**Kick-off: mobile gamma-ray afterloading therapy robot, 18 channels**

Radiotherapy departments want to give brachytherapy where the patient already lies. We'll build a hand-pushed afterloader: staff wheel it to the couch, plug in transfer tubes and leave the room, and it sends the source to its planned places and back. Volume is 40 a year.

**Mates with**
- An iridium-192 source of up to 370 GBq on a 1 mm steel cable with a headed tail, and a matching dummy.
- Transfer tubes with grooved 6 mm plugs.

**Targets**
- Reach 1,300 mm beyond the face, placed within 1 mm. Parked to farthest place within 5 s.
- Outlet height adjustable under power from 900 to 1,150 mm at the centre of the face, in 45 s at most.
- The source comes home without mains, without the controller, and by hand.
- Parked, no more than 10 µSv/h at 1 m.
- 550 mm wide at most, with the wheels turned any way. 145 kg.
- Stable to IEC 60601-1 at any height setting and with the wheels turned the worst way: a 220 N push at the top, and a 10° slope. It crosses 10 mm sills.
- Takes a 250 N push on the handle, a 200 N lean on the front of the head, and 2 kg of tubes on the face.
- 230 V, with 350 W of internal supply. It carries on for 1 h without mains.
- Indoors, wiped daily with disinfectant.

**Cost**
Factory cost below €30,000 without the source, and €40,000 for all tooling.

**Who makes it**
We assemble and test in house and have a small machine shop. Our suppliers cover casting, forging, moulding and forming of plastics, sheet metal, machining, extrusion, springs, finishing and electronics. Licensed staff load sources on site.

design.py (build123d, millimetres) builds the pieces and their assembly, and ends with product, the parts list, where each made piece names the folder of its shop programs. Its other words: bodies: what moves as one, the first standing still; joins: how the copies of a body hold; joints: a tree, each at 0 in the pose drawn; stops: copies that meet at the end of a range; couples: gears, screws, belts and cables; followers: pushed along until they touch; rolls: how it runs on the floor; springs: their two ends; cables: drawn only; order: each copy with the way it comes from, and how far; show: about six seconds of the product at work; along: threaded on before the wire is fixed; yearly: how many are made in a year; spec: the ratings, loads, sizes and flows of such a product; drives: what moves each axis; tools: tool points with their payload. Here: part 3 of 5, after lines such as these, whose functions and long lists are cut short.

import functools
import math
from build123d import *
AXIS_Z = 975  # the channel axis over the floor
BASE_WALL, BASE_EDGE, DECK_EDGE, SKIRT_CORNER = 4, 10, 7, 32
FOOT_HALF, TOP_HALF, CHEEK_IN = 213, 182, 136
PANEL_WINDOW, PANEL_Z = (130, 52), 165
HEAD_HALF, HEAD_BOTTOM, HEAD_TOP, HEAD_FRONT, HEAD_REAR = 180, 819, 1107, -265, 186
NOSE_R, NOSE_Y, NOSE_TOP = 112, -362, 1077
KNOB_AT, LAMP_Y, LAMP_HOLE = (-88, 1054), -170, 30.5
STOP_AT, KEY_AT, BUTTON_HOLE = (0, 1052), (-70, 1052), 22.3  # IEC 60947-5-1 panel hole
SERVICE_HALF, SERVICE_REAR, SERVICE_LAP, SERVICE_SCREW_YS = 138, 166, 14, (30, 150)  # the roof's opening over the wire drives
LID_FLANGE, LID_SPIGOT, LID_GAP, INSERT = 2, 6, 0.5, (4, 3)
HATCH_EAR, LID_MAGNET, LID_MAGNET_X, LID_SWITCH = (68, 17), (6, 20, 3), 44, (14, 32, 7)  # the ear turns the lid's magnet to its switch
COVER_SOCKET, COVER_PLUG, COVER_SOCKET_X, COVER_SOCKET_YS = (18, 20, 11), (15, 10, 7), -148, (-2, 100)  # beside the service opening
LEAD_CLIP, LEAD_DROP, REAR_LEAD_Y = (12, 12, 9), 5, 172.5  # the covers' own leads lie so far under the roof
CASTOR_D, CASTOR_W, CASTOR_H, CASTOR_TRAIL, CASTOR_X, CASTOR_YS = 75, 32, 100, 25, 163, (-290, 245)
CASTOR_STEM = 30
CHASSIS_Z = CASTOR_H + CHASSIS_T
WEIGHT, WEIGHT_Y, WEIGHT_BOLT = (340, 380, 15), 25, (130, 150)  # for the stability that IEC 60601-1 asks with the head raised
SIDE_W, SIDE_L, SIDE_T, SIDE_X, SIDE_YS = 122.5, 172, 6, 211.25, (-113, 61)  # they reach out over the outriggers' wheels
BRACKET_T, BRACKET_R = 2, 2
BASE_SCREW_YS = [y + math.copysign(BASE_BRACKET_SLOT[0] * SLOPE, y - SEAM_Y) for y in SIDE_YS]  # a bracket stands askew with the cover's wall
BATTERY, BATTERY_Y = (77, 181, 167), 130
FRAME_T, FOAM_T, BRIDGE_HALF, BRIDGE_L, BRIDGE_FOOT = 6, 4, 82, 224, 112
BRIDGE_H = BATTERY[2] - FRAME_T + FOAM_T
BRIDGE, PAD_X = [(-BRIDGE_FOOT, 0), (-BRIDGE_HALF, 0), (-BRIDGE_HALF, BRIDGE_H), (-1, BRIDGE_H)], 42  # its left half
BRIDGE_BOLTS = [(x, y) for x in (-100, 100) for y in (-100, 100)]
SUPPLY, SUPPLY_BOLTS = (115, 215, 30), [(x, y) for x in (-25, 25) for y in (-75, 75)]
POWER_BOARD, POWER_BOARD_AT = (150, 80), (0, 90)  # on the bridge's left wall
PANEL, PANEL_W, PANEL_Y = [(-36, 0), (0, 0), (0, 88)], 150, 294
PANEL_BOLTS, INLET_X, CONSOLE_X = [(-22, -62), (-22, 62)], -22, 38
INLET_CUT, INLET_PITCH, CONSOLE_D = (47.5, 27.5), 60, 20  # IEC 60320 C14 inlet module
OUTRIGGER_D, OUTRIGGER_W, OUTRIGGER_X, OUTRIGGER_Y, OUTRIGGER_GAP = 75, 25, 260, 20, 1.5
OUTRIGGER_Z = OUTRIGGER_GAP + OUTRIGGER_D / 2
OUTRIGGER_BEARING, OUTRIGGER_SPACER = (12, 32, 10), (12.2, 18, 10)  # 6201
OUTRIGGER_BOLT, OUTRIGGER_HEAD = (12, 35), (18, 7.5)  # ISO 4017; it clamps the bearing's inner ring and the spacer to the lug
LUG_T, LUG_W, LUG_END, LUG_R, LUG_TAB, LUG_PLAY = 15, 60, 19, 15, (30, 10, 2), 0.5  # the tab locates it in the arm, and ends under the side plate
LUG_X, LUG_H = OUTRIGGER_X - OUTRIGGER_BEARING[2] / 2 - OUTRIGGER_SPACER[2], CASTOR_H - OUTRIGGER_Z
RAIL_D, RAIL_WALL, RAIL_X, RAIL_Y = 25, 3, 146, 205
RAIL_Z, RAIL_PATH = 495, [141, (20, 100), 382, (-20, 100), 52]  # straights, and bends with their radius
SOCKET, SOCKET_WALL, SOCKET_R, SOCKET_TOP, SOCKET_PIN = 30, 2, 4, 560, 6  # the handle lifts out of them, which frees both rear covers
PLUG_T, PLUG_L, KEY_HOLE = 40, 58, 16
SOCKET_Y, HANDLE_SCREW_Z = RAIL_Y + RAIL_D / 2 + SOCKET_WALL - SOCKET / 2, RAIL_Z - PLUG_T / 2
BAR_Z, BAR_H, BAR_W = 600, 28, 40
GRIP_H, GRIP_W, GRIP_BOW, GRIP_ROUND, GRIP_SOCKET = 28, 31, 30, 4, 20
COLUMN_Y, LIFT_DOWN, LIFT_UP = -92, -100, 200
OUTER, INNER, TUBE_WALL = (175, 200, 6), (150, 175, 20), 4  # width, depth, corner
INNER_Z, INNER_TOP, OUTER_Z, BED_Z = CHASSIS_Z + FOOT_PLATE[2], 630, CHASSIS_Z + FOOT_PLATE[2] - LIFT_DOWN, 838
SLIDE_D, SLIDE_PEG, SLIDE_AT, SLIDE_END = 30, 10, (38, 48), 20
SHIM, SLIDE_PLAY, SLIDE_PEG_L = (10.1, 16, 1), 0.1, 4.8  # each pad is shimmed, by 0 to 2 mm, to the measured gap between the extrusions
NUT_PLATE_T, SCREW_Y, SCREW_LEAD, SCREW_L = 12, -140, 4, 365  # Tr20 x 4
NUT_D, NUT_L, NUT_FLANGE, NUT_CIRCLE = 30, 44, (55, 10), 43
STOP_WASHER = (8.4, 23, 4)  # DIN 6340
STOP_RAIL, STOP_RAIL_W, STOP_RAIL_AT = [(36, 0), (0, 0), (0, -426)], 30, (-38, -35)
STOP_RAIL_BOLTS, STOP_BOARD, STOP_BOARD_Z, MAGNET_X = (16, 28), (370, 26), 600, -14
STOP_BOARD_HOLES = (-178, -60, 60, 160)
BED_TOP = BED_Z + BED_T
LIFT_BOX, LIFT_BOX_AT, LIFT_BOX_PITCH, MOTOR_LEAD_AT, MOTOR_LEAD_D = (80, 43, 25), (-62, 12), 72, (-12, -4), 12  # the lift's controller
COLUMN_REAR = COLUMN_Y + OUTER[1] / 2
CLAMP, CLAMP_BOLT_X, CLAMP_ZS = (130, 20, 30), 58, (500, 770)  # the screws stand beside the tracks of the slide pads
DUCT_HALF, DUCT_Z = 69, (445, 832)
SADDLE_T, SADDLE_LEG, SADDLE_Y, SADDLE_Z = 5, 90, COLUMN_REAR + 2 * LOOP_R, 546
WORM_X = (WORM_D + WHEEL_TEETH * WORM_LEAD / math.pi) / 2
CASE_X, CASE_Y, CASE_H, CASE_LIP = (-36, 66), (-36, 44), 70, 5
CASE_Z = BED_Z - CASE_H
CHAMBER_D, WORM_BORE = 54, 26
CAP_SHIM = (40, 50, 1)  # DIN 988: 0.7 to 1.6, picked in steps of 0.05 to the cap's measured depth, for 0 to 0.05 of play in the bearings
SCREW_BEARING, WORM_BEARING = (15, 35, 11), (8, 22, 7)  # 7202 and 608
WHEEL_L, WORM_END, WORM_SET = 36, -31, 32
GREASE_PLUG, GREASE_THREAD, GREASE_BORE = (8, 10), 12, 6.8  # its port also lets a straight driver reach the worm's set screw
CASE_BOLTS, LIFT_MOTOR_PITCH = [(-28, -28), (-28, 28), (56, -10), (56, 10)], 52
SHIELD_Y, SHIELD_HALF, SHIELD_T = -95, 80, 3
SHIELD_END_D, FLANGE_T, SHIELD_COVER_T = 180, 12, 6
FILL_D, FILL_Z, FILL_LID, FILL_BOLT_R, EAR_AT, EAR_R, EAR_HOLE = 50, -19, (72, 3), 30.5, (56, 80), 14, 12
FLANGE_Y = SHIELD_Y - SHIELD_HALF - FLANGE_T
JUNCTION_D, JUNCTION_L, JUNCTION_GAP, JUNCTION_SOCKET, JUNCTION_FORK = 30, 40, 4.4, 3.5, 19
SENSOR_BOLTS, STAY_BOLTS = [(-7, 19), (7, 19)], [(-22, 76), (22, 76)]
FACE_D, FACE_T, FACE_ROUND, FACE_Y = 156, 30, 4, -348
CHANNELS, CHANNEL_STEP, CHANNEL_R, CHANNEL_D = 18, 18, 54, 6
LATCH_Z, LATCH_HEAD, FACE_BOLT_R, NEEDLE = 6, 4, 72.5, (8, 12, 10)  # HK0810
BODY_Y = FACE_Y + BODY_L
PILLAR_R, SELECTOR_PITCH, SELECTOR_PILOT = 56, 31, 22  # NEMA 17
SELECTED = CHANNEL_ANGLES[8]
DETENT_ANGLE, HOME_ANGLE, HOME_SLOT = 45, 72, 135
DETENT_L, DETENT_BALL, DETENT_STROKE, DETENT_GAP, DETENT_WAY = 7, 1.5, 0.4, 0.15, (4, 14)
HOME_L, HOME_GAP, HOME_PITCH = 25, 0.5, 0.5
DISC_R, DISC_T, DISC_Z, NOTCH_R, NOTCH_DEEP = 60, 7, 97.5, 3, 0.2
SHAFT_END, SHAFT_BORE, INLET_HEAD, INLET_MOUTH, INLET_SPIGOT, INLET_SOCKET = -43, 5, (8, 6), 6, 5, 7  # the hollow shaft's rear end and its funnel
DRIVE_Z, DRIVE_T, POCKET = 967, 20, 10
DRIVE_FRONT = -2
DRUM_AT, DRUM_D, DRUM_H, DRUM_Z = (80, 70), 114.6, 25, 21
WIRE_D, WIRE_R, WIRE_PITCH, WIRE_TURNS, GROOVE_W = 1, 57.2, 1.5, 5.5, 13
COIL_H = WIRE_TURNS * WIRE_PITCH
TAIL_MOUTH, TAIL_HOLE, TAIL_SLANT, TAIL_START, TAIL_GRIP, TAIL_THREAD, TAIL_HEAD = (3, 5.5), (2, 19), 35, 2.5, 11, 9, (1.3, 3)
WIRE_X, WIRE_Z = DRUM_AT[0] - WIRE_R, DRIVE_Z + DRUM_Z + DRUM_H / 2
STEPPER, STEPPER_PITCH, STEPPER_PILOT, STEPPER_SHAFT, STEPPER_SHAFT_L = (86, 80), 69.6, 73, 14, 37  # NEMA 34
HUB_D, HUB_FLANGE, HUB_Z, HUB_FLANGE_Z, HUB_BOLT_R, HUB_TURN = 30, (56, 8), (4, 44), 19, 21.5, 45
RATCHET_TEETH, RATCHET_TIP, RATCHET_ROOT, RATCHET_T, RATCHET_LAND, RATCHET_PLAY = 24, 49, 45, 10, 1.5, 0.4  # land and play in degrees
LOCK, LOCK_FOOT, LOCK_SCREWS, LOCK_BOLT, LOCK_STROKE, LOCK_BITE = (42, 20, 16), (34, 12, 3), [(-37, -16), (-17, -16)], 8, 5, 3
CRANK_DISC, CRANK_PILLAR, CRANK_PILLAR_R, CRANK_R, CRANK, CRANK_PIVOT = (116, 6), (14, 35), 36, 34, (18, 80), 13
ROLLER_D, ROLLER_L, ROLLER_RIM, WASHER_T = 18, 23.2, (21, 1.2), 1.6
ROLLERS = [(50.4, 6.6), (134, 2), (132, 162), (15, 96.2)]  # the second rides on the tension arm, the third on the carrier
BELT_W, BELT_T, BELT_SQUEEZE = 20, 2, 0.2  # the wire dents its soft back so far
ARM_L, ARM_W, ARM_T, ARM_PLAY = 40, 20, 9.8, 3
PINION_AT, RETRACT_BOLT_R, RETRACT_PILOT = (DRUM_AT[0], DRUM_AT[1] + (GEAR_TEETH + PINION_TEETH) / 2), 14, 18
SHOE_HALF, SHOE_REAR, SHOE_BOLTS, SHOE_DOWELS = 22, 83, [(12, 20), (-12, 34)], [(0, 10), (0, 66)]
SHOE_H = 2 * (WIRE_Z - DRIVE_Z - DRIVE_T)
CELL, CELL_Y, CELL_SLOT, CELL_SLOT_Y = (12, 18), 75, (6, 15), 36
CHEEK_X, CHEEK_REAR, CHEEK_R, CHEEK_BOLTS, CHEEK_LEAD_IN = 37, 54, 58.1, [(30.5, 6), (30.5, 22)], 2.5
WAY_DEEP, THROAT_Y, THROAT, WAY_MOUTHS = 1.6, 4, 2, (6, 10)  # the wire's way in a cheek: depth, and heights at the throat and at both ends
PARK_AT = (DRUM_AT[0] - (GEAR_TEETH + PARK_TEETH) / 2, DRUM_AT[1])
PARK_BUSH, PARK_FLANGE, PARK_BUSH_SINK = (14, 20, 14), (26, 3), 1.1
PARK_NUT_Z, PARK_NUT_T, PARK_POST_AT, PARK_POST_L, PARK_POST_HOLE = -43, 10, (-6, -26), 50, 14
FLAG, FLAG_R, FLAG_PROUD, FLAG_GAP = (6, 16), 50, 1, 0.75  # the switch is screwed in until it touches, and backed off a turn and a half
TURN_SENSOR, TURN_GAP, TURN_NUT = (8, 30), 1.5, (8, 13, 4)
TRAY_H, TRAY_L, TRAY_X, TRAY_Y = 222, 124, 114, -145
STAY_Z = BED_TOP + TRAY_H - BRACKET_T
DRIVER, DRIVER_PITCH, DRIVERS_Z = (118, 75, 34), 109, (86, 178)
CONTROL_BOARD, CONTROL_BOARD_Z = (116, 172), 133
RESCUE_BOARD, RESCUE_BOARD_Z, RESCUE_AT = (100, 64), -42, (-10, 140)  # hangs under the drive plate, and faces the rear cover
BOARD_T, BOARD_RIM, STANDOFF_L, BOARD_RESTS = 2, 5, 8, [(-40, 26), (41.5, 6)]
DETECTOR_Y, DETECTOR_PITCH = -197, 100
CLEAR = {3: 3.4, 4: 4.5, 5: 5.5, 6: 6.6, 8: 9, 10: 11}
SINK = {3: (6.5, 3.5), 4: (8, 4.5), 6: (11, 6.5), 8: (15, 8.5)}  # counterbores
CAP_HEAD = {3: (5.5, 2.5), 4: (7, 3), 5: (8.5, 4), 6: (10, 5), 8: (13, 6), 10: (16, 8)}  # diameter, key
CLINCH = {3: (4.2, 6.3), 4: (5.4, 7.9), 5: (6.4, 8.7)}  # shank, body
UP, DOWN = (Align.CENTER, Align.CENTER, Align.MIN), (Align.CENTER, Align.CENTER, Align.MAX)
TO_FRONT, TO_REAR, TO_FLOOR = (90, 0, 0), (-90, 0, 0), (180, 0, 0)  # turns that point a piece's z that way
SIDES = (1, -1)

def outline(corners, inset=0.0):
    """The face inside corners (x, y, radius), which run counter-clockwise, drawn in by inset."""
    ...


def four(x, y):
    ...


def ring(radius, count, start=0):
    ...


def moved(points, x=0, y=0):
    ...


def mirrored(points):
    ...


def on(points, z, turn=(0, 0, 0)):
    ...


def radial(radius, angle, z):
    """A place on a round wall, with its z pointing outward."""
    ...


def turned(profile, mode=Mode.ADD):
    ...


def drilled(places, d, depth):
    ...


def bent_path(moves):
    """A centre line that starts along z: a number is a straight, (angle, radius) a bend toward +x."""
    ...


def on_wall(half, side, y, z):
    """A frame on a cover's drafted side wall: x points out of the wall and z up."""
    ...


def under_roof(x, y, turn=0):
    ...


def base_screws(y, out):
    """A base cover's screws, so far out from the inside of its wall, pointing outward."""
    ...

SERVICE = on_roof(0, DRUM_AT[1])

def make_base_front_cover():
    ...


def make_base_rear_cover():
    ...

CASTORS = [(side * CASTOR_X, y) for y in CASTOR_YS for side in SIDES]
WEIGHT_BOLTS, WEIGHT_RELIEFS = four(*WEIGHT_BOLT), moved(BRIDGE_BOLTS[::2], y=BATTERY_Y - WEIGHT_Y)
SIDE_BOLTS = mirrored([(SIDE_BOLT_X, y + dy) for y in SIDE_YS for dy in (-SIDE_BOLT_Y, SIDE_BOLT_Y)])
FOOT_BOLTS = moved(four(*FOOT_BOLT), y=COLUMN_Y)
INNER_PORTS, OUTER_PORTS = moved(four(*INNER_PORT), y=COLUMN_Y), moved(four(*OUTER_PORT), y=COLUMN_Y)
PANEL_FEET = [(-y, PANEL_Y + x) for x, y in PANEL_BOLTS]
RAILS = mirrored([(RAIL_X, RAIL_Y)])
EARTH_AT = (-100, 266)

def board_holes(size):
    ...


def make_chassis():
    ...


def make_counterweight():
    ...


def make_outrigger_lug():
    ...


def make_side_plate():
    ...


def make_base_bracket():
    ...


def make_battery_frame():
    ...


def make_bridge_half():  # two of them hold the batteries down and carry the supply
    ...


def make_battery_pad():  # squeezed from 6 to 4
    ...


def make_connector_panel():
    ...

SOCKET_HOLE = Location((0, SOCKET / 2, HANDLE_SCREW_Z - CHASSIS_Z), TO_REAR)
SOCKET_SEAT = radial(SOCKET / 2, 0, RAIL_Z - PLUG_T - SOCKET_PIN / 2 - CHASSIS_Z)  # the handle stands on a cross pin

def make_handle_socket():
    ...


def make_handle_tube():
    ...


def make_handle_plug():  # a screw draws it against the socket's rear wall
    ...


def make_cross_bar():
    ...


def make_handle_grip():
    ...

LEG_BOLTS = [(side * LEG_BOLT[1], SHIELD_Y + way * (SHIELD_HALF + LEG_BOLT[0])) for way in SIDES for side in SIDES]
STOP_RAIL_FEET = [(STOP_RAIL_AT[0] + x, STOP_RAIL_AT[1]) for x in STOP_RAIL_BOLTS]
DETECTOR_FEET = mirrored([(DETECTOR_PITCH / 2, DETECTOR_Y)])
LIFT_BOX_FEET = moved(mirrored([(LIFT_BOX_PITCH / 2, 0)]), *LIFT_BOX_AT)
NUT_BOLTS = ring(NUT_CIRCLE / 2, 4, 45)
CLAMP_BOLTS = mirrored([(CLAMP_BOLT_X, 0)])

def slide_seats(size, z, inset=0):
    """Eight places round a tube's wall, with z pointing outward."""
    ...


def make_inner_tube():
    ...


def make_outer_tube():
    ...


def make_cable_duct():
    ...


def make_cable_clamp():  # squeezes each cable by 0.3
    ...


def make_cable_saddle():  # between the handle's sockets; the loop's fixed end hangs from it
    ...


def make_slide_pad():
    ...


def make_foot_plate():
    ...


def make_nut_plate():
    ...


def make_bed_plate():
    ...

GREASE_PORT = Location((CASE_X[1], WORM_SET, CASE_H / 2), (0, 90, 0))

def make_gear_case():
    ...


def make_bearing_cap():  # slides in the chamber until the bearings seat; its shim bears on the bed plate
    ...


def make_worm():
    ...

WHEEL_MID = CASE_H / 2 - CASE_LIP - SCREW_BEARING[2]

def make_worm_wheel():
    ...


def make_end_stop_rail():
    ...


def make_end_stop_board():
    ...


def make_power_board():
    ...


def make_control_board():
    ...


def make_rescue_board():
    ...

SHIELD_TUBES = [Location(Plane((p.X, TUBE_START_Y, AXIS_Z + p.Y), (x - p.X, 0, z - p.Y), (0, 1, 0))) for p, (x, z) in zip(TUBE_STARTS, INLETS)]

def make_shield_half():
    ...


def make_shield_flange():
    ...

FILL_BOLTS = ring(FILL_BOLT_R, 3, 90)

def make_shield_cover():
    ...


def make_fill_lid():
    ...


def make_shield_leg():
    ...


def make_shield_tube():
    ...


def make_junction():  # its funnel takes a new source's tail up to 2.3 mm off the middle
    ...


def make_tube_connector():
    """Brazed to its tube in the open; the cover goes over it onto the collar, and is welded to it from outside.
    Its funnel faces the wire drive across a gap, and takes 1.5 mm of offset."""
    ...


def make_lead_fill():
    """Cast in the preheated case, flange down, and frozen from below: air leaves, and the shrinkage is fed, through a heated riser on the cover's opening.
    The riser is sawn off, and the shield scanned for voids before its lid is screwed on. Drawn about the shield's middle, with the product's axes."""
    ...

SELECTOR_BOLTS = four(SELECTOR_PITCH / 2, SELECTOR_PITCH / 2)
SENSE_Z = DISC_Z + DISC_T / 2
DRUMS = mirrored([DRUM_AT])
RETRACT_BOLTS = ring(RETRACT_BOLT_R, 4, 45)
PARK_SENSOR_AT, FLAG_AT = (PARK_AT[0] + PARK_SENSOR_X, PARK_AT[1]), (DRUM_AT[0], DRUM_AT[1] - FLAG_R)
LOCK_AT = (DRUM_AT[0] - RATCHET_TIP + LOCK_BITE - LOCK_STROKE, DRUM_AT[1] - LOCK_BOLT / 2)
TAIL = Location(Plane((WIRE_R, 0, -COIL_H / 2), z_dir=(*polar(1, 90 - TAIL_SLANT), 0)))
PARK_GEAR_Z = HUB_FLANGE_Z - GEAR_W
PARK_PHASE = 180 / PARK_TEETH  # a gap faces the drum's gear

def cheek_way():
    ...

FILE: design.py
def make_guide_cheek():
    """Its arc keeps the coil in its groove, and its wedge leads the wire from any turn to the shield's funnel, within 3.5 degrees."""
    way = cheek_way()
    with BuildPart() as cheek:
        with BuildSketch():
            add(outline([(SHOE_HALF, DRIVE_FRONT + CHEEK_LEAD_IN), (SHOE_HALF + CHEEK_LEAD_IN, DRIVE_FRONT), (CHEEK_X, DRIVE_FRONT), (CHEEK_X, CHEEK_REAR), (SHOE_HALF, CHEEK_REAR)]))
            with Locations(DRUM_AT):
                Circle(CHEEK_R, mode=Mode.SUBTRACT)
            with Locations(*CHEEK_BOLTS):
                Circle(CLEAR[4] / 2, mode=Mode.SUBTRACT)
        extrude(amount=SHOE_H / 2, both=True)
        extrude(way, WAY_DEEP, dir=(1, 0, 0), mode=Mode.SUBTRACT)
    return cheek.part


# ---------------------------------------------------------------- bought parts, to their catalogue sizes

def hexagon(flats, top, depth, mode=Mode.SUBTRACT):
    extrude(Pos(0, 0, top) * outline(ring(flats / math.sqrt(3), 6)), -depth, mode=mode)


def shank(d, length):
    return [(0, -length), (0.38 * d, -length), (d / 2, 0.12 * d - length), (d / 2, 0)]


@functools.cache
def make_cap_screw(d, length):
    head, key = CAP_HEAD[d]
    with BuildPart() as screw:
        turned([*shank(d, length), (head / 2, 0), (head / 2, 0.9 * d), (head / 2 - 0.1 * d, d), (0, d)])
        hexagon(key, d, 0.55 * d)
    return screw.part


@functools.cache
def make_button_screw(d, length):
    with BuildPart() as screw:
        turned([*shank(d, length), (0.95 * d, 0), (0.95 * d, 0.08 * d), (0.86 * d, 0.22 * d), (0.39 * d, 0.55 * d), (0, 0.55 * d)])
        hexagon(0.6 * d, 0.55 * d, 0.35 * d)
    return screw.part


@functools.cache
def make_set_screw(d, length):
    with BuildPart() as screw:
        turned([*shank(d, length), (0, 0)])
        hexagon(d / 2, 0, 0.39 * length)
    return screw.part


@functools.cache
def make_shoulder_screw(length):
    with BuildPart() as screw:
        turned([*shank(6, 11), (4, 0), (4, length), (6.5, length), (6.5, length + 5), (6, length + 5.5), (0, length + 5.5)])
        hexagon(4, length + 5.5, 3.3)
    return screw.part


@functools.cache
def make_ring(bore, d, height):
    """Washers, standoffs, magnets and needle bearings."""
    with BuildPart() as part:
        turned([(bore / 2, 0), (d / 2, 0), (d / 2, height), (bore / 2, height)])
    return part.part


def make_insert():
    with BuildPart() as insert:
        turned([(1.5, 0), (INSERT[0] / 2, 0), (INSERT[0] / 2, -INSERT[1]), (1.5, -INSERT[1])])
    return insert.part


@functools.cache
def make_nut(d, flats, height):
    with BuildPart() as nut:
        turned([(d / 2, 0), (flats / 2, 0), (0.6 * flats, 0.07 * flats), (0.6 * flats, height - 0.07 * flats), (flats / 2, height), (d / 2, height)])
        hexagon(flats, height, height, Mode.INTERSECT)
    return nut.part


def make_lock_nut():  # ISO 7040 M12
    with BuildPart() as nut:
        add(make_nut(12, 18, 10.8))
        turned([(6, 10.8), (8.45, 10.8), (8.45, 13.2), (7.2, 14.4), (6, 14.4)])
    return nut.part


@functools.cache
def make_pin(d, length):
    with BuildPart() as pin:
        Cylinder(d / 2, length, align=UP)
        chamfer(pin.edges().filter_by(GeomType.CIRCLE), 0.1 * d)
    return pin.part


def make_park_bush():
    (bore, d, length), (rim, t) = PARK_BUSH, PARK_FLANGE
    with BuildPart() as bush:
        turned([(bore / 2, t - length), (d / 2 - 0.4, t - length), (d / 2, t - length + 0.4), (d / 2, 0), (rim / 2, 0), (rim / 2, t), (bore / 2 + 0.4, t), (bore / 2, t - 0.4)])
    return bush.part


def make_board_rest():
    with BuildPart() as foot:
        Cone(5.05, 6, STANDOFF_L - BRACKET_T, align=DOWN)
    return foot.part


@functools.cache
def make_clinch_nut(d):
    neck, body = CLINCH[d]
    with BuildPart() as nut:
        turned([(d / 2, -0.9), (neck / 2, -0.9), (neck / 2, 0), (body / 2, 0), (body / 2, 1.5 if d == 3 else 2), (d / 2, 1.5 if d == 3 else 2)])
    return nut.part


def make_inner_ring(bearing):
    bore, d, width = bearing
    return make_ring(bore, bore + 0.32 * (d - bore), width)


@functools.cache
def make_outer_ring(bearing):
    bore, d, width = bearing
    balls, rim = (bore + 0.32 * (d - bore)) / 2 + 0.05, d / 2 - 0.16 * (d - bore)
    with BuildPart() as part:
        turned([(balls, 0.3), (rim, 0.3), (rim, 0), (d / 2, 0), (d / 2, width), (rim, width), (rim, width - 0.3), (balls, width - 0.3)])
    return part.part


def make_castor_head():
    with BuildPart() as head:
        turned([(0, -9.9), (8.5, -9.9), (8.5, -7.9), (6, -7.9), (6, -5), (22, -5), (22, 0, 2.5), (6, 0), (6, CASTOR_STEM - 1), (5, CASTOR_STEM), (0, CASTOR_STEM)])
    return head.part


def make_castor_fork(brake):
    axle, hub, t = CASTOR_D / 2 - CASTOR_H, CASTOR_W + 4, 2.5
    with BuildPart() as fork:
        with BuildSketch(Plane.XY.offset(-5.2)):
            Circle(22)
            Rectangle(31, hub + 2 * t)
            Circle(6.1, mode=Mode.SUBTRACT)
        extrude(amount=-t)
        for side in SIDES:
            extrude(Plane.XZ.offset(side * (hub + t) / 2) * outline([(-15.5, -5.2), (-15.5, -8), (CASTOR_TRAIL - 4, axle - 11, 8), (CASTOR_TRAIL + 14, axle - 6, 8), (15.5, -8), (15.5, -5.2)]), t / 2, both=True)
        if brake:  # the pedal lies over the wheel, drawn released and as one with the fork
            extrude(Plane.XZ * outline([(12, -23), (42, -23), (58, -31), (79, -31), (79, -28), (59, -28), (43, -20), (12, -20)]), hub / 2, both=True)
        with Locations(Location((CASTOR_TRAIL, 0, axle), TO_FRONT)):
            Cylinder(4, hub + 2 * t + 5)
    return fork.part


def make_castor_wheel():
    r, w = CASTOR_D / 2, CASTOR_W / 2
    half = [(4.1, w + 1.8), (9, w + 1.8), (9, w / 2), (28, w / 2), (28, w), (r, w, 5)]
    with BuildPart() as wheel:
        turned(half + [(x, -z, *rest) for x, z, *rest in half[::-1]])
    return wheel.part


def make_outrigger_wheel():  # drawn as one with its bearing's outer ring and seals
    r, w, seat, hub = OUTRIGGER_D / 2, OUTRIGGER_W / 2, OUTRIGGER_BEARING[1] / 2, OUTRIGGER_BEARING[2] / 2
    half, outer_ring = [(seat, hub + 2), (22, hub + 2), (22, w), (r, w, 5)], make_outer_ring(OUTRIGGER_BEARING)
    with BuildPart() as wheel:
        turned([(x, -z, *rest) for x, z, *rest in half] + half[::-1])
        with Locations((0, 0, -hub)):
            add(outer_ring)
    return wheel.part


def make_outrigger_bolt():
    (d, length), (flats, height) = OUTRIGGER_BOLT, OUTRIGGER_HEAD
    with BuildPart() as bolt:
        turned([*shank(d, length), (flats / 2, 0), (0.6 * flats, 0.07 * flats), (0.6 * flats, height - 0.07 * flats), (flats / 2, height), (0, height)])
        hexagon(flats, height, height + length, Mode.INTERSECT)
    return bolt.part


def make_battery():
    w, length, h = BATTERY
    with BuildPart() as battery:
        with BuildSketch():
            RectangleRounded(w, length, 4)
        extrude(amount=h)
        with Locations(*[(side * (w / 2 - 10), 10 - length / 2, h) for side in SIDES]):
            Box(24, 24, 16, align=DOWN, mode=Mode.SUBTRACT)
            with Locations((0, 0, -16)):
                Cylinder(6, 6, align=UP)
    return battery.part


def make_power_supply():
    with BuildPart() as supply:
        Box(*SUPPLY, align=UP)
        with Locations((0, SUPPLY[1] / 2, SUPPLY[2])):
            Box(SUPPLY[0] - 10, 30, 14, align=DOWN, mode=Mode.SUBTRACT)  # terminal strip
        drilled(on([(20, -50)], SUPPLY[2]), 56, 3)  # fan
        drilled(on(SUPPLY_BOLTS, 0, TO_FLOOR), 4, 6)
    return supply.part


def make_mains_inlet():
    with BuildPart() as inlet:
        with BuildSketch():
            RectangleRounded(INLET_PITCH + 10, 32, 4)
        extrude(amount=3)
        with BuildSketch():
            RectangleRounded(INLET_CUT[0] - 0.5, INLET_CUT[1] - 0.5, 2)
        extrude(amount=-30)
        with Locations((-10, 0, 3)):
            Box(23.4, 16.4, 16, align=DOWN, mode=Mode.SUBTRACT)
        with Locations((15, 0, 3)):
            Box(11, 18, 3, align=UP)  # rocker
        drilled(on(mirrored([(INLET_PITCH / 2, 0)]), 3), CLEAR[3], 3)
    return inlet.part


def make_mains_plug():
    with BuildPart() as plug:
        with BuildSketch(Plane.XY.offset(-13)):
            with Locations((-10, 0)):
                RectangleRounded(23.2, 16.2, 3)
        extrude(amount=56)
    return plug.part


def make_console_socket():
    r = CONSOLE_D / 2
    with BuildPart() as socket:
        turned([(0, -18), (r, -18), (r, 0), (r + 3, 0), (r + 3, 2), (r, 2), (r, 10), (7.1, 10), (7.1, 2), (0, 2)])
    return socket.part


def make_console_plug():
    with BuildPart() as plug:
        turned([(0, 2), (7, 2), (7, 10), (11, 10), (11, 22), (9, 22), (9, 38), (6, 46), (0, 46)])
    return plug.part


def make_earth_tag():
    with BuildPart() as tag:
        with BuildSketch():
            Circle(6)
            with Locations((9, 0)):
                Rectangle(18, 5)
            Circle(3.2, mode=Mode.SUBTRACT)
        extrude(amount=1)
    return tag.part


SCREW_TOP = 2 * SCREW_BEARING[2] + WHEEL_L
KEY_Z = SCREW_BEARING[2] + WHEEL_MID


def key_shape(width, z, length, start):
    return Plane.YZ.offset(start) * Pos(0, z) * outline([(x, y, width / 2) for x, y in four(width / 2, length / 2)])


def make_lead_screw():  # its rolled thread is drawn plain
    r = SCREW_BEARING[0] / 2
    with BuildPart() as screw:
        turned([(0, -SCREW_L), (9, -SCREW_L), (10, 1 - SCREW_L), (10, 0), (r, 0), (r, SCREW_TOP - 0.5), (6, SCREW_TOP - 0.5), (6, SCREW_TOP + 8), (5, SCREW_TOP + 9), (0, SCREW_TOP + 9)])
        extrude(key_shape(5, KEY_Z, 20, r - 3), 5, mode=Mode.SUBTRACT)
        drilled(on([(0, 0)], -SCREW_L, TO_FLOOR), 8, 18)
    return screw.part


def make_wheel_key():
    with BuildPart() as key:
        extrude(key_shape(5, 0, 20, 0), 5)
    return key.part


def make_lead_nut():
    rim, t = NUT_FLANGE
    with BuildPart() as nut:
        turned([(10, t - NUT_L), (NUT_D / 2, t - NUT_L), (NUT_D / 2, 0), (rim / 2, 0), (rim / 2, t), (10, t)])
        drilled(on(NUT_BOLTS, t), CLEAR[6], t)
    return nut.part


def make_lift_motor():
    with BuildPart() as motor:
        with BuildSketch():
            RectangleRounded(66, 66, 6)
        extrude(amount=-8)
        turned([(0, -95), (27, -95), (27, -80), (30, -80), (30, 0), (WORM_BORE / 2 - 0.02, 0), (WORM_BORE / 2 - 0.02, 2), (0, 2)])
        drilled(on([(0, 0)], 2), 8.1, 70)
        drilled(on(four(LIFT_MOTOR_PITCH / 2, LIFT_MOTOR_PITCH / 2), 0), CLEAR[5], 8)
    return motor.part


def motor_shaft(d, low, high, flat=None, key=None, bore=0):
    """flat: the angle of a 0.5 flat at the end; key: width, middle and length of a fitted key on +x."""
    with BuildPart() as shaft:
        turned([(bore / 2, low), (d / 2, low), (d / 2, high - 0.3), (d / 2 - 0.3, high), (bore / 2, high)])
        if flat is not None:
            with Locations(radial(d / 2 - 0.5, flat, high)):
                Box(30, d, 1, align=UP, mode=Mode.SUBTRACT)
        if key:
            extrude(key_shape(*key, d / 2 - 0.6 * key[0]), key[0])
    return shaft.part


def make_lift_motor_shaft():
    return motor_shaft(8, -67.9, 22, flat=0)


def make_drum_motor():
    side, length = STEPPER
    with BuildPart() as motor:
        Box(side, side, length, align=DOWN)
        chamfer(motor.edges().filter_by(Axis.Z), 5)
        for a in range(45, 360, 90):  # room for the screw heads
            with Locations(Rot(0, 0, a) * Pos(STEPPER_PITCH / math.sqrt(2) + 8, 0, -9)):
                Box(30, 30, length, align=DOWN, mode=Mode.SUBTRACT)
        Cylinder(STEPPER_PILOT / 2, 2, align=UP)
        drilled(on([(0, 0)], 2), STEPPER_SHAFT + 0.1, 70)
        drilled(on(four(STEPPER_PITCH / 2, STEPPER_PITCH / 2), 0), 6.5, 9)
    return motor.part


def make_drum_motor_shaft():
    return motor_shaft(STEPPER_SHAFT, -67.9, STEPPER_SHAFT_L, key=(5, 23, 25))


def make_drum_encoder():
    with BuildPart() as encoder:
        turned([(0, -20), (29, -20, 3), (29, 0), (0, 0)])
    return encoder.part


def make_retraction_motor():
    with BuildPart() as motor:
        turned([(0, -108), (17.5, -108), (17.5, -56), (18, -56), (18, -24), (17, -24), (17, -22), (18, -22), (18, 0), (RETRACT_PILOT / 2, 0), (RETRACT_PILOT / 2, 2), (0, 2)])
        drilled(on([(0, 0)], 2), 8.1, 20)
        drilled(on(RETRACT_BOLTS, 0), 3, 7)
    return motor.part


def make_retraction_shaft():
    return motor_shaft(8, -17.9, HUB_FLANGE_Z, key=(2, HUB_FLANGE_Z - 4, 6))


def make_selector_motor():
    with BuildPart() as motor:
        Box(42, 42, 34, align=DOWN)
        chamfer(motor.edges().filter_by(Axis.Z), 4)
        Cylinder(SELECTOR_PILOT / 2, 2, align=UP)
        drilled(on([(0, 0)], 2), 8.1, 36)
        drilled(on(SELECTOR_BOLTS, 0), 3, 5)
    return motor.part


def make_selector_shaft():
    return motor_shaft(8, SHAFT_END, 18, flat=180, bore=SHAFT_BORE)


def make_selector_encoder():
    return make_ring(8.1, 32, 9)


def make_tube_latch():
    """From the face's rim inward; its ball stands 0.5 into the outlet."""
    # the sprung ball is drawn as one with the body
    length = FACE_D / 2 - CHANNEL_R - CHANNEL_D / 2
    with BuildPart() as latch:
        turned([(0, -length - 0.5), (1.2, -length - 0.2), (1.5, 0.6 - length), (2.5, 0.6 - length), (2.5, 0), (3.5, 0), (3.5, 2), (1.5, 2), (1.5, LATCH_HEAD), (0, LATCH_HEAD)])
    return latch.part


def make_detent_plunger():
    """Its nose is at z = 0, and the ball stands out toward +z."""
    r = DETENT_BALL / 2
    lip = 0.12 * r
    mouth = math.sqrt(r * r - (r - DETENT_STROKE - lip) ** 2) + 0.02
    with BuildPart() as plunger:
        Cylinder(1.5, DETENT_L, align=DOWN)
        chamfer(plunger.edges().filter_by(GeomType.CIRCLE), 0.24)
        drilled(on([(0, 0)], 0), 2 * mouth, lip)  # rolled in, keeps the ball
        drilled(on([(0, 0)], -lip), DETENT_BALL + 0.1, 0.6 * DETENT_L)
        with Locations((0, 0, -DETENT_L)):
            Box(6, 0.4, 0.5, align=UP, mode=Mode.SUBTRACT)
    return plunger.part


def make_detent_ball():
    with BuildPart() as ball:
        with Locations((0, 0, DETENT_STROKE - DETENT_BALL / 2)):
            Sphere(DETENT_BALL / 2)
    return ball.part


def make_inductive_switch(d, length):
    with BuildPart() as sensor:
        turned([*shank(d, length), (0, 0)])
    return sensor.part


def make_light_barrier():
    with BuildPart() as fork:
        extrude(outline([(-12, -5), (-2.5, -5), (-2.5, 6), (2.5, 6), (2.5, -5), (12, -5), (12, 25), (-12, 25)]), 6)
        drilled(on(SENSOR_BOLTS, 6), CLEAR[3], 6)
    return fork.part


def make_radiation_detector():
    with BuildPart() as detector:
        Box(DETECTOR_PITCH + 12, 18, 3, align=UP)
        Box(DETECTOR_PITCH - 16, 18, 22, align=UP)
        drilled(on(mirrored([(DETECTOR_PITCH / 2, 0)]), 3), CLEAR[4], 3)
    return detector.part


def make_stepper_driver():
    length, width, height = DRIVER
    with BuildPart() as driver:
        Box(length, width, 3, align=UP)
        Box(length - 20, width, height, align=UP)
        with Locations((0, width / 2, height)):
            Box(length - 30, 20, 12, align=DOWN, mode=Mode.SUBTRACT)  # terminals
        drilled(on(mirrored([(DRIVER_PITCH / 2, 0)]), 3), CLEAR[4], 3)
    return driver.part


def make_wire_coil():
    """The stored turns of a wire, from its tail to where it leaves the drum."""
    turns = Edge.make_helix(WIRE_PITCH, COIL_H, WIRE_R, center=(0, 0, -COIL_H / 2))
    with BuildPart() as coil:
        with BuildSketch(Plane(turns @ 0, z_dir=turns % 0)):
            RegularPolygon(WIRE_D / 2, 6, rotation=30)
        sweep(path=turns, is_frenet=True)
        with Locations(TAIL * Pos(0, 0, 0.5)):  # the tail is a solid pin, welded to the cable
            Cylinder(WIRE_D / 2, TAIL_GRIP + 3, align=DOWN)
        with Locations(TAIL * Pos(0, 0, -TAIL_GRIP - 2.1)):  # its pointed head can't pass between screw and anvil
            Cylinder(TAIL_HEAD[0] / 2, TAIL_HEAD[1] - 1, align=DOWN)
            with Locations((0, 0, 1 - TAIL_HEAD[1])):
                Cone(0.2, TAIL_HEAD[0] / 2, 1, align=DOWN)
    return coil.part


def belt_face(grow):
    """What a belt's face encloses: round the four rollers, and backward round the drum."""
    wheels = [(Vector(*p), ROLLER_D / 2 + grow) for p in ROLLERS] + [(Vector(*DRUM_AT), grow - WIRE_R - WIRE_D / 2 + BELT_SQUEEZE - BELT_T)]
    runs, edges = [], []
    for (a, ra), (b, rb) in zip(wheels, wheels[1:] + wheels[:1]):
        along = (b - a).normalized().rotate(Axis.Z, math.degrees(math.asin((ra - rb) / (b - a).length)))
        out = Vector(along.Y, -along.X)
        runs.append((a + out * ra, b + out * rb, along))
    for (start, end, along), following in zip(runs, runs[1:] + runs[:1]):
        edges += [Edge.make_line(start, end), Edge.make_tangent_arc(end, along, following[0])]
    return Face(Wire(edges))


def make_pressure_belt():
    with BuildPart() as belt:
        extrude(belt_face(BELT_T), BELT_W / 2, both=True)
        extrude(belt_face(0), BELT_W / 2, both=True, mode=Mode.SUBTRACT)
    return belt.part


def make_source_lock():
    """Its nose is at x = 0; the collar of the bolt runs in a chamber."""
    (length, w, h), (foot, lap, t), half = LOCK, LOCK_FOOT, LOCK_BOLT / 2 + 0.1
    with BuildPart() as lock:
        extrude(outline([(-length, -w / 2), (0, -w / 2), (0, w / 2), (-length, w / 2)]), h)
        extrude(outline([(-length, -w / 2 - lap, 2), (foot - length, -w / 2 - lap, 2), (foot - length, -w / 2), (-length, -w / 2)]), t)
        extrude(Plane.YZ * Pos(0, h / 2) * outline(four(half, half)), 12, dir=(-1, 0, 0), mode=Mode.SUBTRACT)
        extrude(Plane.YZ.offset(-12) * Pos(0, h / 2) * outline(four(half + 1, half + 1)), LOCK_STROKE + 2, dir=(-1, 0, 0), mode=Mode.SUBTRACT)
        drilled(on(LOCK_SCREWS, t), CLEAR[4], t)
    return lock.part


def make_lock_bolt():
    half = LOCK_BOLT / 2
    with BuildPart() as bolt:
        extrude(outline([(-12, -half), (0, -half), (LOCK_STROKE, half - 1), (LOCK_STROKE, half), (-12, half)]), half, both=True)
        extrude(Plane.YZ.offset(-12) * outline(four(half + 1, half + 1)), 2, dir=(-1, 0, 0))
    return bolt.part


def make_crank_foot():
    top = CRANK_PIVOT + 6
    with BuildPart() as foot:
        Cylinder(8, 3.5, align=UP)
        extrude(Plane.XZ * outline([(-6, 0), (6, 0), (6, top), (-6, top, 6)]), 3, both=True)
        with Locations(Location((0, 0, CRANK_PIVOT), TO_FRONT)):
            Cylinder(2, CRANK[0] - 1)
        drilled(on([(0, 0)], 0, TO_FLOOR), 5, 8)
    return foot.part


def make_crank_handle():
    """Along z from its pivot."""
    # the sleeve that spins on it is drawn as one with it
    r, length = CRANK[0] / 2, CRANK[1]
    with BuildPart() as handle:
        turned([(0, -r), (r, -r, r - 0.5), (r, length, 4), (0, length)])
        with Locations((0, 0, 6.03)):
            Box(2 * r, 6.2, 2 * r, align=DOWN, mode=Mode.SUBTRACT)
        drilled([Location((0, r, 0), TO_REAR)], 4.1, 2 * r)
    return handle.part


def make_lift_controller():
    length, width, height = LIFT_BOX
    with BuildPart() as controller:
        Box(length, width, 3, align=UP)
        Box(length - 20, width, height, align=UP)
        drilled(on(mirrored([(LIFT_BOX_PITCH / 2, 0)]), 3), CLEAR[4], 3)
    return controller.part


def make_stop_button():
    with BuildPart() as button:
        turned([(0, -22), (11, -22), (11, 0), (14.75, 0), (14.75, 11), (8, 11), (8, 20), (0, 20)])
    return button.part


def make_stop_head():
    with BuildPart() as head:
        turned([(0, 20), (20, 20), (20, 34, 6), (0, 39)])
    return head.part


def make_contact_block():
    with BuildPart() as block:
        with Locations((0, 0, -10)):
            Box(30, 38, 37, align=DOWN)
            Cylinder(11, 12, align=DOWN, mode=Mode.SUBTRACT)  # its collar screws on the barrel
    return block.part


def make_key_switch():
    with BuildPart() as switch:
        turned([(0, -22), (11, -22), (11, 0), (14.75, 0), (14.75, 11), (9, 11), (9, 16), (0, 16)])
        extrude(Plane.XZ * outline([(-4, 15), (4, 15), (4, 22), (11, 22, 3), (11, 40, 6), (-11, 40, 6), (-11, 22, 3), (-4, 22)]), 1, both=True)
    return switch.part


def make_lift_switch():
    with BuildPart() as switch:
        turned([(0, -30), (6, -30), (6, 0), (8.5, 0), (8.5, 3), (7.5, 3), (7, 14, 1.5), (0, 14)])
        with Locations((0, 5, 3)):
            Box(3, 11, 12, align=UP)  # pointer
    return switch.part


def make_block(size):
    """Magnets and switches that hang under a face."""
    with BuildPart() as block:
        Box(*size, align=DOWN)
    return block.part


def make_cover_socket():
    """Under its adhesive face; the mouth is at y = 0, and the plug leaves along y."""
    with BuildPart() as socket:
        Box(*COVER_SOCKET, align=(Align.CENTER, Align.MAX, Align.MAX))
        with Locations((0, 0, -LEAD_DROP)):
            Box(COVER_PLUG[0] + 0.2, 2 * COVER_PLUG[1], COVER_PLUG[2] + 0.2, mode=Mode.SUBTRACT)
    return socket.part


def make_cover_plug():
    width, length, height = COVER_PLUG
    with BuildPart() as plug:
        with Locations((0, 0, -LEAD_DROP)):
            Box(width, 2 * length, height)
    return plug.part


def make_lead_clip():
    with BuildPart() as clip:
        Box(*LEAD_CLIP, align=DOWN)
        with Locations((0, 0, -LEAD_DROP)):
            Box(LEAD_CLIP[0] - 3, LEAD_CLIP[1], 5, mode=Mode.SUBTRACT)
    return clip.part


def make_status_lamp():
    with BuildPart() as lamp:
        turned([(0, -18), (15, -18), (15, 0), (30, 0), (30, 2), (16, 7, 60), (0, 7)])
    return lamp.part


# ---------------------------------------------------------------- where the pieces go

def facing_front(y):
    return Location((0, y, AXIS_Z), TO_FRONT)


def within(frames, places):
    return [frame * place for frame in frames for place in places]


def copies(piece, places):
    return [place * piece for place in places]


CASTOR_PLACES = on(CASTORS, CASTOR_H, (0, 0, 90))
AXLE = Location((CASTOR_TRAIL, 0, CASTOR_D / 2 - CASTOR_H), TO_FRONT)
OUTRIGGERS = [Location(Plane((side * LUG_X, OUTRIGGER_Y, OUTRIGGER_Z), (0, side, 0), (side, 0, 0))) for side in SIDES]  # on each lug's outer face
SIDE_TOP = CHASSIS_Z + SIDE_T
BRIDGE_PLACE = Pos(0, BATTERY_Y, CHASSIS_Z + FRAME_T)
POWER_WALL = BRIDGE_PLACE * Location(Plane((-BRIDGE_HALF, *POWER_BOARD_AT), (0, -1, 0), (-1, 0, 0)))
INLET_PLACE, CONSOLE_PLACE = (Location((x, PANEL_Y, PANEL_Z), TO_REAR) for x in (INLET_X, CONSOLE_X))
RAIL_PLACES, SOCKETS = on(RAILS, RAIL_Z, (0, 0, 90)), on(mirrored([(RAIL_X, SOCKET_Y)]), CHASSIS_Z)
RAIL_END = (RAIL_PLACES[0] * bent_path(RAIL_PATH)) @ 1

COLUMN = Pos(0, COLUMN_Y)
CLAMPS = [Location((0, y, z), TO_REAR) for y, z in [*[(COLUMN_REAR, z) for z in CLAMP_ZS], (SADDLE_Y, SADDLE_Z)]]
NUT_Z = INNER_TOP + NUT_PLATE_T
CASE = Pos(0, SCREW_Y, CASE_Z)
SCREW_PLACE = CASE * Pos(0, 0, CASE_LIP)
SCREW_BEARINGS = [SCREW_PLACE, SCREW_PLACE * Pos(0, 0, SCREW_BEARING[2] + WHEEL_L)]
WORM_PLACE = CASE * Location((WORM_X, 0, CASE_H / 2), TO_REAR)
LIFT_MOTOR = CASE * Location((WORM_X, CASE_Y[1], CASE_H / 2), TO_FRONT)
STOP_WALL = Location(Plane((*STOP_RAIL_AT, STOP_BOARD_Z), (0, 0, 1), (1, 0, 0)))
TRAYS = [Location((side * TRAY_X, TRAY_Y, BED_TOP), (0, 0, 90 - 90 * side)) for side in SIDES]
DRIVER_WALL, BOARD_WALL = (tray * Location(Plane((0, 0, 0), (0, 1, 0), (1, 0, 0))) for tray in TRAYS)
DRIVERS = [DRIVER_WALL * Pos(0, z, BRACKET_T) for z in DRIVERS_Z]
DRIVER_BOLTS = mirrored([(DRIVER_PITCH / 2, 0)])
CONTROL_WALL = BOARD_WALL * Pos(0, CONTROL_BOARD_Z)
STAY_PLACE, RESCUE_PLACE = Location((0, FLANGE_Y, STAY_Z), (0, 0, 90)), Location((*RESCUE_AT, DRIVE_Z), (0, 0, 90))
RESCUE_WALL = RESCUE_PLACE * Location(Plane((-BRACKET_T, 0, RESCUE_BOARD_Z), (0, 1, 0), (1, 0, 0)))
BOARD_SEATS = [wall * Pos(*hole) for wall, holes in ((POWER_WALL, board_holes(POWER_BOARD)), (STOP_WALL, [(x, 0) for x in STOP_BOARD_HOLES]),
                                                     (CONTROL_WALL, board_holes(CONTROL_BOARD)), (RESCUE_WALL, board_holes(RESCUE_BOARD))) for hole in holes]
SHIELD_REAR = SHIELD_Y + SHIELD_HALF + SHIELD_COVER_T
FLANGE_FACE, BODY, FACE = facing_front(FLANGE_Y), facing_front(BODY_Y), facing_front(FACE_Y)
ROTOR = BODY * Rot(0, 0, SELECTED)
DETENT = BODY * radial(DISC_R + DETENT_GAP, DETENT_ANGLE, SENSE_Z)
HOME = BODY * radial(DISC_R + HOME_GAP + HOME_L, HOME_ANGLE, SENSE_Z)
DRIVE_TOP, POCKET_Z = DRIVE_Z + DRIVE_T, DRIVE_Z + DRIVE_T - POCKET
HUBS, DRUM_PLACES = on(DRUMS, DRIVE_Z, (0, 0, HUB_TURN)), on(DRUMS, WIRE_Z)
HANDS = [Location((*at, WIRE_Z + DRUM_H / 2), (0, 0, 90 - 90 * side)) for at, side in zip(DRUMS, SIDES)]
CRANK_PLACE = HANDS[0] * Pos(0, 0, RATCHET_T + CRANK_PILLAR[1])
CRANK_FOOT = CRANK_PLACE * Pos(CRANK_R, 0, CRANK_DISC[1])
HATCH = SERVICE * Pos(DRUM_AT[0], 0)
FILL = facing_front(SHIELD_REAR) * Location((0, FILL_Z, 0), (0, 180, 0))
LOCK_PLACE = Pos(*LOCK_AT, DRIVE_TOP + SHOE_H)
CELLS = [Location((side * (SHOE_HALF - CELL[1]), CELL_Y, WIRE_Z), (0, 90 * side, 0)) for side in SIDES]
SENSOR_PLACE = Pos(*PARK_SENSOR_AT, DRIVE_Z)
TURN_PLACE = SENSOR_PLACE * Location((0, 0, PARK_NUT_Z - TURN_GAP - TURN_SENSOR[1]), TO_FLOOR)
FLAG_SENSOR = Location((*FLAG_AT, DRIVE_Z + DRUM_Z - FLAG_PROUD - FLAG_GAP - HOME_L), TO_FLOOR)
ROLLER_SEATS = [Pos(side * x, y, POCKET_Z + ARM_T if k == 1 else DRIVE_TOP) for side in SIDES for k, (x, y) in enumerate(ROLLERS)]
GEAR_Z = DRIVE_Z + PARK_GEAR_Z
PARK = Location((*PARK_AT, DRIVE_Z), (0, 0, PARK_PHASE))
SPRING_Z = POCKET_Z + ARM_T / 2
BUTTONS = [Location((x, HEAD_REAR, z), TO_REAR) for x, z in (STOP_AT, KEY_AT)]
KNOB = Location((KNOB_AT[0], NOSE_Y, KNOB_AT[1]), TO_FRONT)
COVER_SOCKETS = [under_roof(COVER_SOCKET_X, y, turn) for y, turn in zip(COVER_SOCKET_YS, (0, 180))]
LEAD_CLIPS = [under_roof(COVER_SOCKET_X, y) for y in (-150, -80)] + [under_roof(side * 100, REAR_LEAD_Y, 90) for side in SIDES]
LID_SWITCH_PLACE = under_roof(SERVICE_HALF + 1 + LID_SWITCH[0] / 2, DRUM_AT[1])
FLIP = Rot(*TO_FLOOR)
SLIDE_SEATS = within([COLUMN], slide_seats(INNER, INNER_TOP - SLIDE_END) + [p * FLIP for p in slide_seats(OUTER, OUTER_Z + SLIDE_END, TUBE_WALL)])

if __name__ == "__main__":
    assembly = Compound(children=[
        Pos(0, 0, CASTOR_H) * make_chassis(),  # Chassis-1
        Pos(0, WEIGHT_Y, CASTOR_H - WEIGHT[2]) * make_counterweight(),  # Counterweight-1
        *copies(make_cap_screw(8, 25), on(moved(WEIGHT_BOLTS, y=WEIGHT_Y), CHASSIS_Z)),  # Counterweight screw
        *copies(make_castor_head(), CASTOR_PLACES[:2]),  # Front castor head
        *copies(make_castor_fork(False), CASTOR_PLACES[:2]),  # Front castor fork
        *copies(make_castor_wheel(), within(CASTOR_PLACES[:2], [AXLE])),  # Front castor wheel
        *copies(make_castor_head(), CASTOR_PLACES[2:]),  # Rear castor head
        *copies(make_castor_fork(True), CASTOR_PLACES[2:]),  # Rear castor fork
        *copies(make_castor_wheel(), within(CASTOR_PLACES[2:], [AXLE])),  # Rear castor wheel
        *copies(make_lock_nut(), on(CASTORS, CHASSIS_Z)),  # Castor nut
        *copies(make_outrigger_lug(), within(OUTRIGGERS, [Pos(0, 0, -LUG_T)])),  # Outrigger lug
        *copies(make_ring(*OUTRIGGER_SPACER), OUTRIGGERS),  # Outrigger spacer
        *copies(make_inner_ring(OUTRIGGER_BEARING), within(OUTRIGGERS, [Pos(0, 0, OUTRIGGER_SPACER[2])])),  # Outrigger inner ring
        *copies(make_outrigger_wheel(), within(OUTRIGGERS, [Pos(0, 0, OUTRIGGER_X - LUG_X)])),  # Outrigger wheel
        *copies(make_outrigger_bolt(), within(OUTRIGGERS, [Pos(0, 0, OUTRIGGER_SPACER[2] + OUTRIGGER_BEARING[2])])),  # Outrigger bolt, thread lock
        *copies(make_side_plate(), [Location((side * SIDE_X, y, CHASSIS_Z), (0, 0, 90 - 90 * side)) for side in SIDES for y in SIDE_YS]),  # Side plate
        *copies(make_base_bracket(), [on_wall(FOOT_HALF - BASE_WALL, side, y, SIDE_TOP) for y in BASE_SCREW_YS for side in SIDES]),  # Base bracket
        *copies(make_clinch_nut(5), [p * FLIP for y in BASE_SCREW_YS for p in base_screws(y, -BRACKET_T)]),  # Base bracket nut
        *copies(make_ring(8.4, 16, WASHER_T), on(SIDE_BOLTS, SIDE_TOP + BRACKET_T)),  # Side plate washer
        *copies(make_cap_screw(8, 20), on(SIDE_BOLTS, SIDE_TOP + BRACKET_T + WASHER_T)),  # Side plate screw
        Pos(0, BATTERY_Y, CHASSIS_Z) * make_battery_frame(),  # Battery frame-1
        *copies(make_battery(), on(mirrored([(BATTERY[0] / 2 + 0.1, BATTERY_Y)]), CHASSIS_Z, (0, 0, 180))),  # Battery
        *copies(make_bridge_half(), [BRIDGE_PLACE, BRIDGE_PLACE * Rot(0, 0, 180)]),  # Bridge half
        *copies(make_battery_pad(), within([BRIDGE_PLACE], on(mirrored([(-PAD_X, 0)]), BRIDGE_H - FOAM_T - 2))),  # Battery pad
        *copies(make_cap_screw(6, 20), within([BRIDGE_PLACE], on(BRIDGE_BOLTS, BRACKET_T))),  # Bridge screw
        BRIDGE_PLACE * Pos(0, 0, BRIDGE_H + BRACKET_T) * make_power_supply(),  # Power supply-1
        *copies(make_button_screw(4, 6), within([BRIDGE_PLACE], on(SUPPLY_BOLTS, BRIDGE_H, TO_FLOOR))),  # Supply screw
        POWER_WALL * Pos(0, 0, STANDOFF_L) * make_power_board(),  # Power board-1
        STOP_WALL * Pos(0, 0, STANDOFF_L) * make_end_stop_board(),  # End stop board-1
        CONTROL_WALL * Pos(0, 0, STANDOFF_L) * make_control_board(),  # Control board-1
        RESCUE_WALL * Pos(0, 0, STANDOFF_L) * make_rescue_board(),  # Rescue board-1
        *copies(make_ring(3, CLINCH[3][0], STANDOFF_L), BOARD_SEATS),  # Board standoff
        *copies(make_cap_screw(3, 6), within(BOARD_SEATS, [Pos(0, 0, STANDOFF_L + BOARD_T)])),  # Board screw
        *copies(make_board_rest(), within([CONTROL_WALL], on(BOARD_RESTS, BRACKET_T, TO_FLOOR))),  # Board rest
        Location((0, PANEL_Y, CHASSIS_Z), (0, 0, 90)) * make_connector_panel(),  # Connector panel-1
        *copies(make_cap_screw(6, 12), on(PANEL_FEET, CHASSIS_Z + BRACKET_T) + on([EARTH_AT], CHASSIS_Z + 1.7)),  # Panel screw
        Pos(*EARTH_AT, CHASSIS_Z + 1) * make_ring(6.4, 11, 0.7),  # Earth washer-1
        Pos(*EARTH_AT, CHASSIS_Z) * Rot(0, 0, 180) * make_earth_tag(),  # Earth tag-1
        INLET_PLACE * make_mains_inlet(),  # Mains inlet-1
        INLET_PLACE * make_mains_plug(),  # Mains plug-1
        *copies(make_clinch_nut(3), within([INLET_PLACE], on(mirrored([(INLET_PITCH / 2, 0)]), -BRACKET_T, TO_FLOOR))),  # Inlet nut
        *copies(make_cap_screw(3, 10), within([INLET_PLACE], on(mirrored([(INLET_PITCH / 2, 0)]), 3))),  # Inlet screw
        CONSOLE_PLACE * make_console_socket(),  # Console socket-1
        CONSOLE_PLACE * make_console_plug(),  # Console plug-1
        CONSOLE_PLACE * Pos(0, 0, -BRACKET_T - 4) * make_nut(CONSOLE_D, 24, 4),  # Console socket nut-1
        make_base_front_cover(),  # Base front cover-1
        make_base_rear_cover(),  # Base rear cover-1
        *copies(make_button_screw(5, 10), [p for y in BASE_SCREW_YS for p in base_screws(y, BASE_WALL)]),  # Base cover screw
        *copies(make_handle_socket(), SOCKETS),  # Handle socket
        Location((0, SADDLE_Y, SADDLE_Z), TO_FRONT) * make_cable_saddle(),  # Cable saddle-1
        *copies(make_pin(SOCKET_PIN, SOCKET), within(SOCKETS, [SOCKET_SEAT * FLIP])),  # Socket pin
        *copies(make_handle_plug(), on(RAILS, RAIL_Z - PLUG_T)),  # Handle plug
        *copies(make_handle_tube(), RAIL_PLACES),  # Handle tube
        *copies(make_cap_screw(8, 20), within(SOCKETS, [SOCKET_HOLE])),  # Handle screw
        Pos(0, RAIL_Y, BAR_Z) * make_cross_bar(),  # Cross bar-1
        *copies(make_set_screw(6, 6), on(moved(RAILS, y=-RAIL_D / 2 - 6), BAR_Z + BAR_H / 2, TO_FRONT)),  # Cross bar screw
        Pos(0, RAIL_END.Y, RAIL_END.Z - GRIP_SOCKET) * make_handle_grip(),  # Handle grip-1

        COLUMN * Pos(0, 0, CHASSIS_Z) * make_foot_plate(),  # Foot plate-1
        *copies(make_cap_screw(8, 20), on(FOOT_BOLTS, INNER_Z)),  # Foot screw
        COLUMN * Pos(0, 0, INNER_Z) * make_inner_tube(),  # Inner tube-1
        *copies(make_cap_screw(8, 30), on(INNER_PORTS, NUT_Z) + on(INNER_PORTS, CHASSIS_Z, TO_FLOOR)),  # Inner tube screw
        COLUMN * Pos(0, 0, OUTER_Z) * make_outer_tube(),  # Outer tube-1
        *copies(make_cap_screw(8, 25), on(OUTER_PORTS, BED_TOP - SINK[8][1])),  # Outer tube screw
        *copies(make_ring(*SHIM), SLIDE_SEATS),  # Pad shim
        *copies(make_slide_pad(), within(SLIDE_SEATS, [Pos(0, 0, SHIM[2])])),  # Slide pad
        Pos(0, 0, INNER_TOP) * make_nut_plate(),  # Nut plate-1
        Pos(0, SCREW_Y, NUT_Z) * make_lead_nut(),  # Lead screw nut-1
        *copies(make_cap_screw(6, 20), on(moved(NUT_BOLTS, y=SCREW_Y), NUT_Z + NUT_FLANGE[1])),  # Nut screw
        Pos(MAGNET_X, STOP_RAIL_AT[1], NUT_Z - 3) * make_ring(0, 6, 3),  # End stop magnet-1
        *copies(make_cable_clamp(), CLAMPS),  # Cable clamp
        Location((0, COLUMN_REAR, sum(DUCT_Z) / 2), TO_REAR) * make_cable_duct(),  # Cable duct-1
        *copies(make_button_screw(4, 40), within(CLAMPS[:2], on(CLAMP_BOLTS, CLAMP[2] + BRACKET_T)) + within(CLAMPS[2:], on(CLAMP_BOLTS, CLAMP[2]))),  # Cable clamp screw
        Pos(0, 0, BED_Z) * make_bed_plate(),  # Bed plate-1
        CASE * make_gear_case(),  # Gear case-1
        *copies(make_cap_screw(6, 20), on(moved(CASE_BOLTS, y=SCREW_Y), BED_TOP - SINK[6][1])),  # Gear case screw
        SCREW_BEARINGS[1] * make_bearing_cap(),  # Bearing cap-1
        CASE * Pos(0, 0, CASE_H - CAP_SHIM[2]) * make_ring(*CAP_SHIM),  # Bearing shim-1
        *copies(make_outer_ring(SCREW_BEARING), SCREW_BEARINGS),  # Screw bearing outer ring
        *copies(make_inner_ring(SCREW_BEARING), SCREW_BEARINGS),  # Screw bearing inner ring
        SCREW_PLACE * make_lead_screw(),  # Lead screw-1
        SCREW_PLACE * Pos(SCREW_BEARING[0] / 2 - 3, 0, KEY_Z) * make_wheel_key(),  # Wheel key-1
        SCREW_PLACE * Pos(0, 0, SCREW_BEARING[2]) * make_worm_wheel(),  # Worm wheel-1
        SCREW_PLACE * Pos(0, 0, SCREW_TOP) * make_nut(12, 18, 6),  # Bearing nut, thread lock-1
        SCREW_PLACE * Pos(0, 0, -SCREW_L - STOP_WASHER[2]) * make_ring(*STOP_WASHER),  # Stop washer-1
        SCREW_PLACE * Pos(0, 0, -SCREW_L - STOP_WASHER[2]) * FLIP * make_cap_screw(8, 20),  # Stop screw, thread lock-1
        WORM_PLACE * make_worm(),  # Worm-1
        WORM_PLACE * radial(7.5, 0, WORM_SET) * make_set_screw(4, 4),  # Worm set screw-1
        CASE * GREASE_PORT * make_cap_screw(*GREASE_PLUG),  # Grease port screw-1
        WORM_PLACE * Pos(0, 0, WORM_END) * make_outer_ring(WORM_BEARING),  # Worm bearing outer ring-1
        WORM_PLACE * Pos(0, 0, WORM_END) * make_inner_ring(WORM_BEARING),  # Worm bearing inner ring-1
        LIFT_MOTOR * make_lift_motor(),  # Lift motor-1
        LIFT_MOTOR * make_lift_motor_shaft(),  # Lift motor shaft-1
        *copies(make_cap_screw(5, 16), within([LIFT_MOTOR], on(four(LIFT_MOTOR_PITCH / 2, LIFT_MOTOR_PITCH / 2), -8, TO_FLOOR))),  # Lift motor screw
        Pos(*STOP_RAIL_AT, BED_Z) * make_end_stop_rail(),  # End stop rail-1
        *copies(make_cap_screw(4, 10), on(STOP_RAIL_FEET, BED_Z - BRACKET_T, TO_FLOOR) + on(DETECTOR_FEET, BED_TOP + 3)),  # Bed screw, thread lock
        Pos(0, DETECTOR_Y, BED_TOP) * make_radiation_detector(),  # Radiation detector-1
        Pos(*LIFT_BOX_AT, BED_TOP) * make_lift_controller(),  # Lift controller-1
        *copies(make_cap_screw(4, 10), on(LIFT_BOX_FEET, BED_TOP + 3)),  # Lift controller screw

        facing_front(FLANGE_Y + FLANGE_T) * make_shield_flange(),  # Shield flange-1
        *copies(make_shield_half(), [Location((0, SHIELD_Y - SHIELD_HALF, AXIS_Z), TO_REAR), facing_front(SHIELD_Y + SHIELD_HALF)]),  # Shield half
        facing_front(SHIELD_REAR) * make_shield_cover(),  # Shield cover-1
        *copies(make_shield_leg(), [Location((0, SHIELD_Y - way * SHIELD_HALF, BED_TOP), (0, 0, -90 * way)) for way in SIDES]),  # Shield leg
        facing_front(FLANGE_Y + JUNCTION_L) * make_junction(),  # Junction-1
        *copies(make_shield_tube(), SHIELD_TUBES),  # Shield tube
        *copies(make_tube_connector(), on(mirrored([(WIRE_X, SHIELD_REAR)]), WIRE_Z, TO_REAR)),  # Tube connector
        Pos(0, SHIELD_Y, AXIS_Z) * make_lead_fill(),  # Lead fill-1
        FILL * make_fill_lid(),  # Fill lid-1
        *copies(make_button_screw(4, 8), within([FILL], on(FILL_BOLTS, FILL_LID[1]))),  # Fill lid screw, thread lock
        *copies(make_cap_screw(6, 16), on(LEG_BOLTS, BED_Z + SINK[6][1], TO_FLOOR)),  # Shield screw
        FLANGE_FACE * make_light_barrier(),  # Light barrier-1
        *copies(make_cap_screw(3, 10), within([FLANGE_FACE], on(SENSOR_BOLTS, 6))),  # Light barrier screw
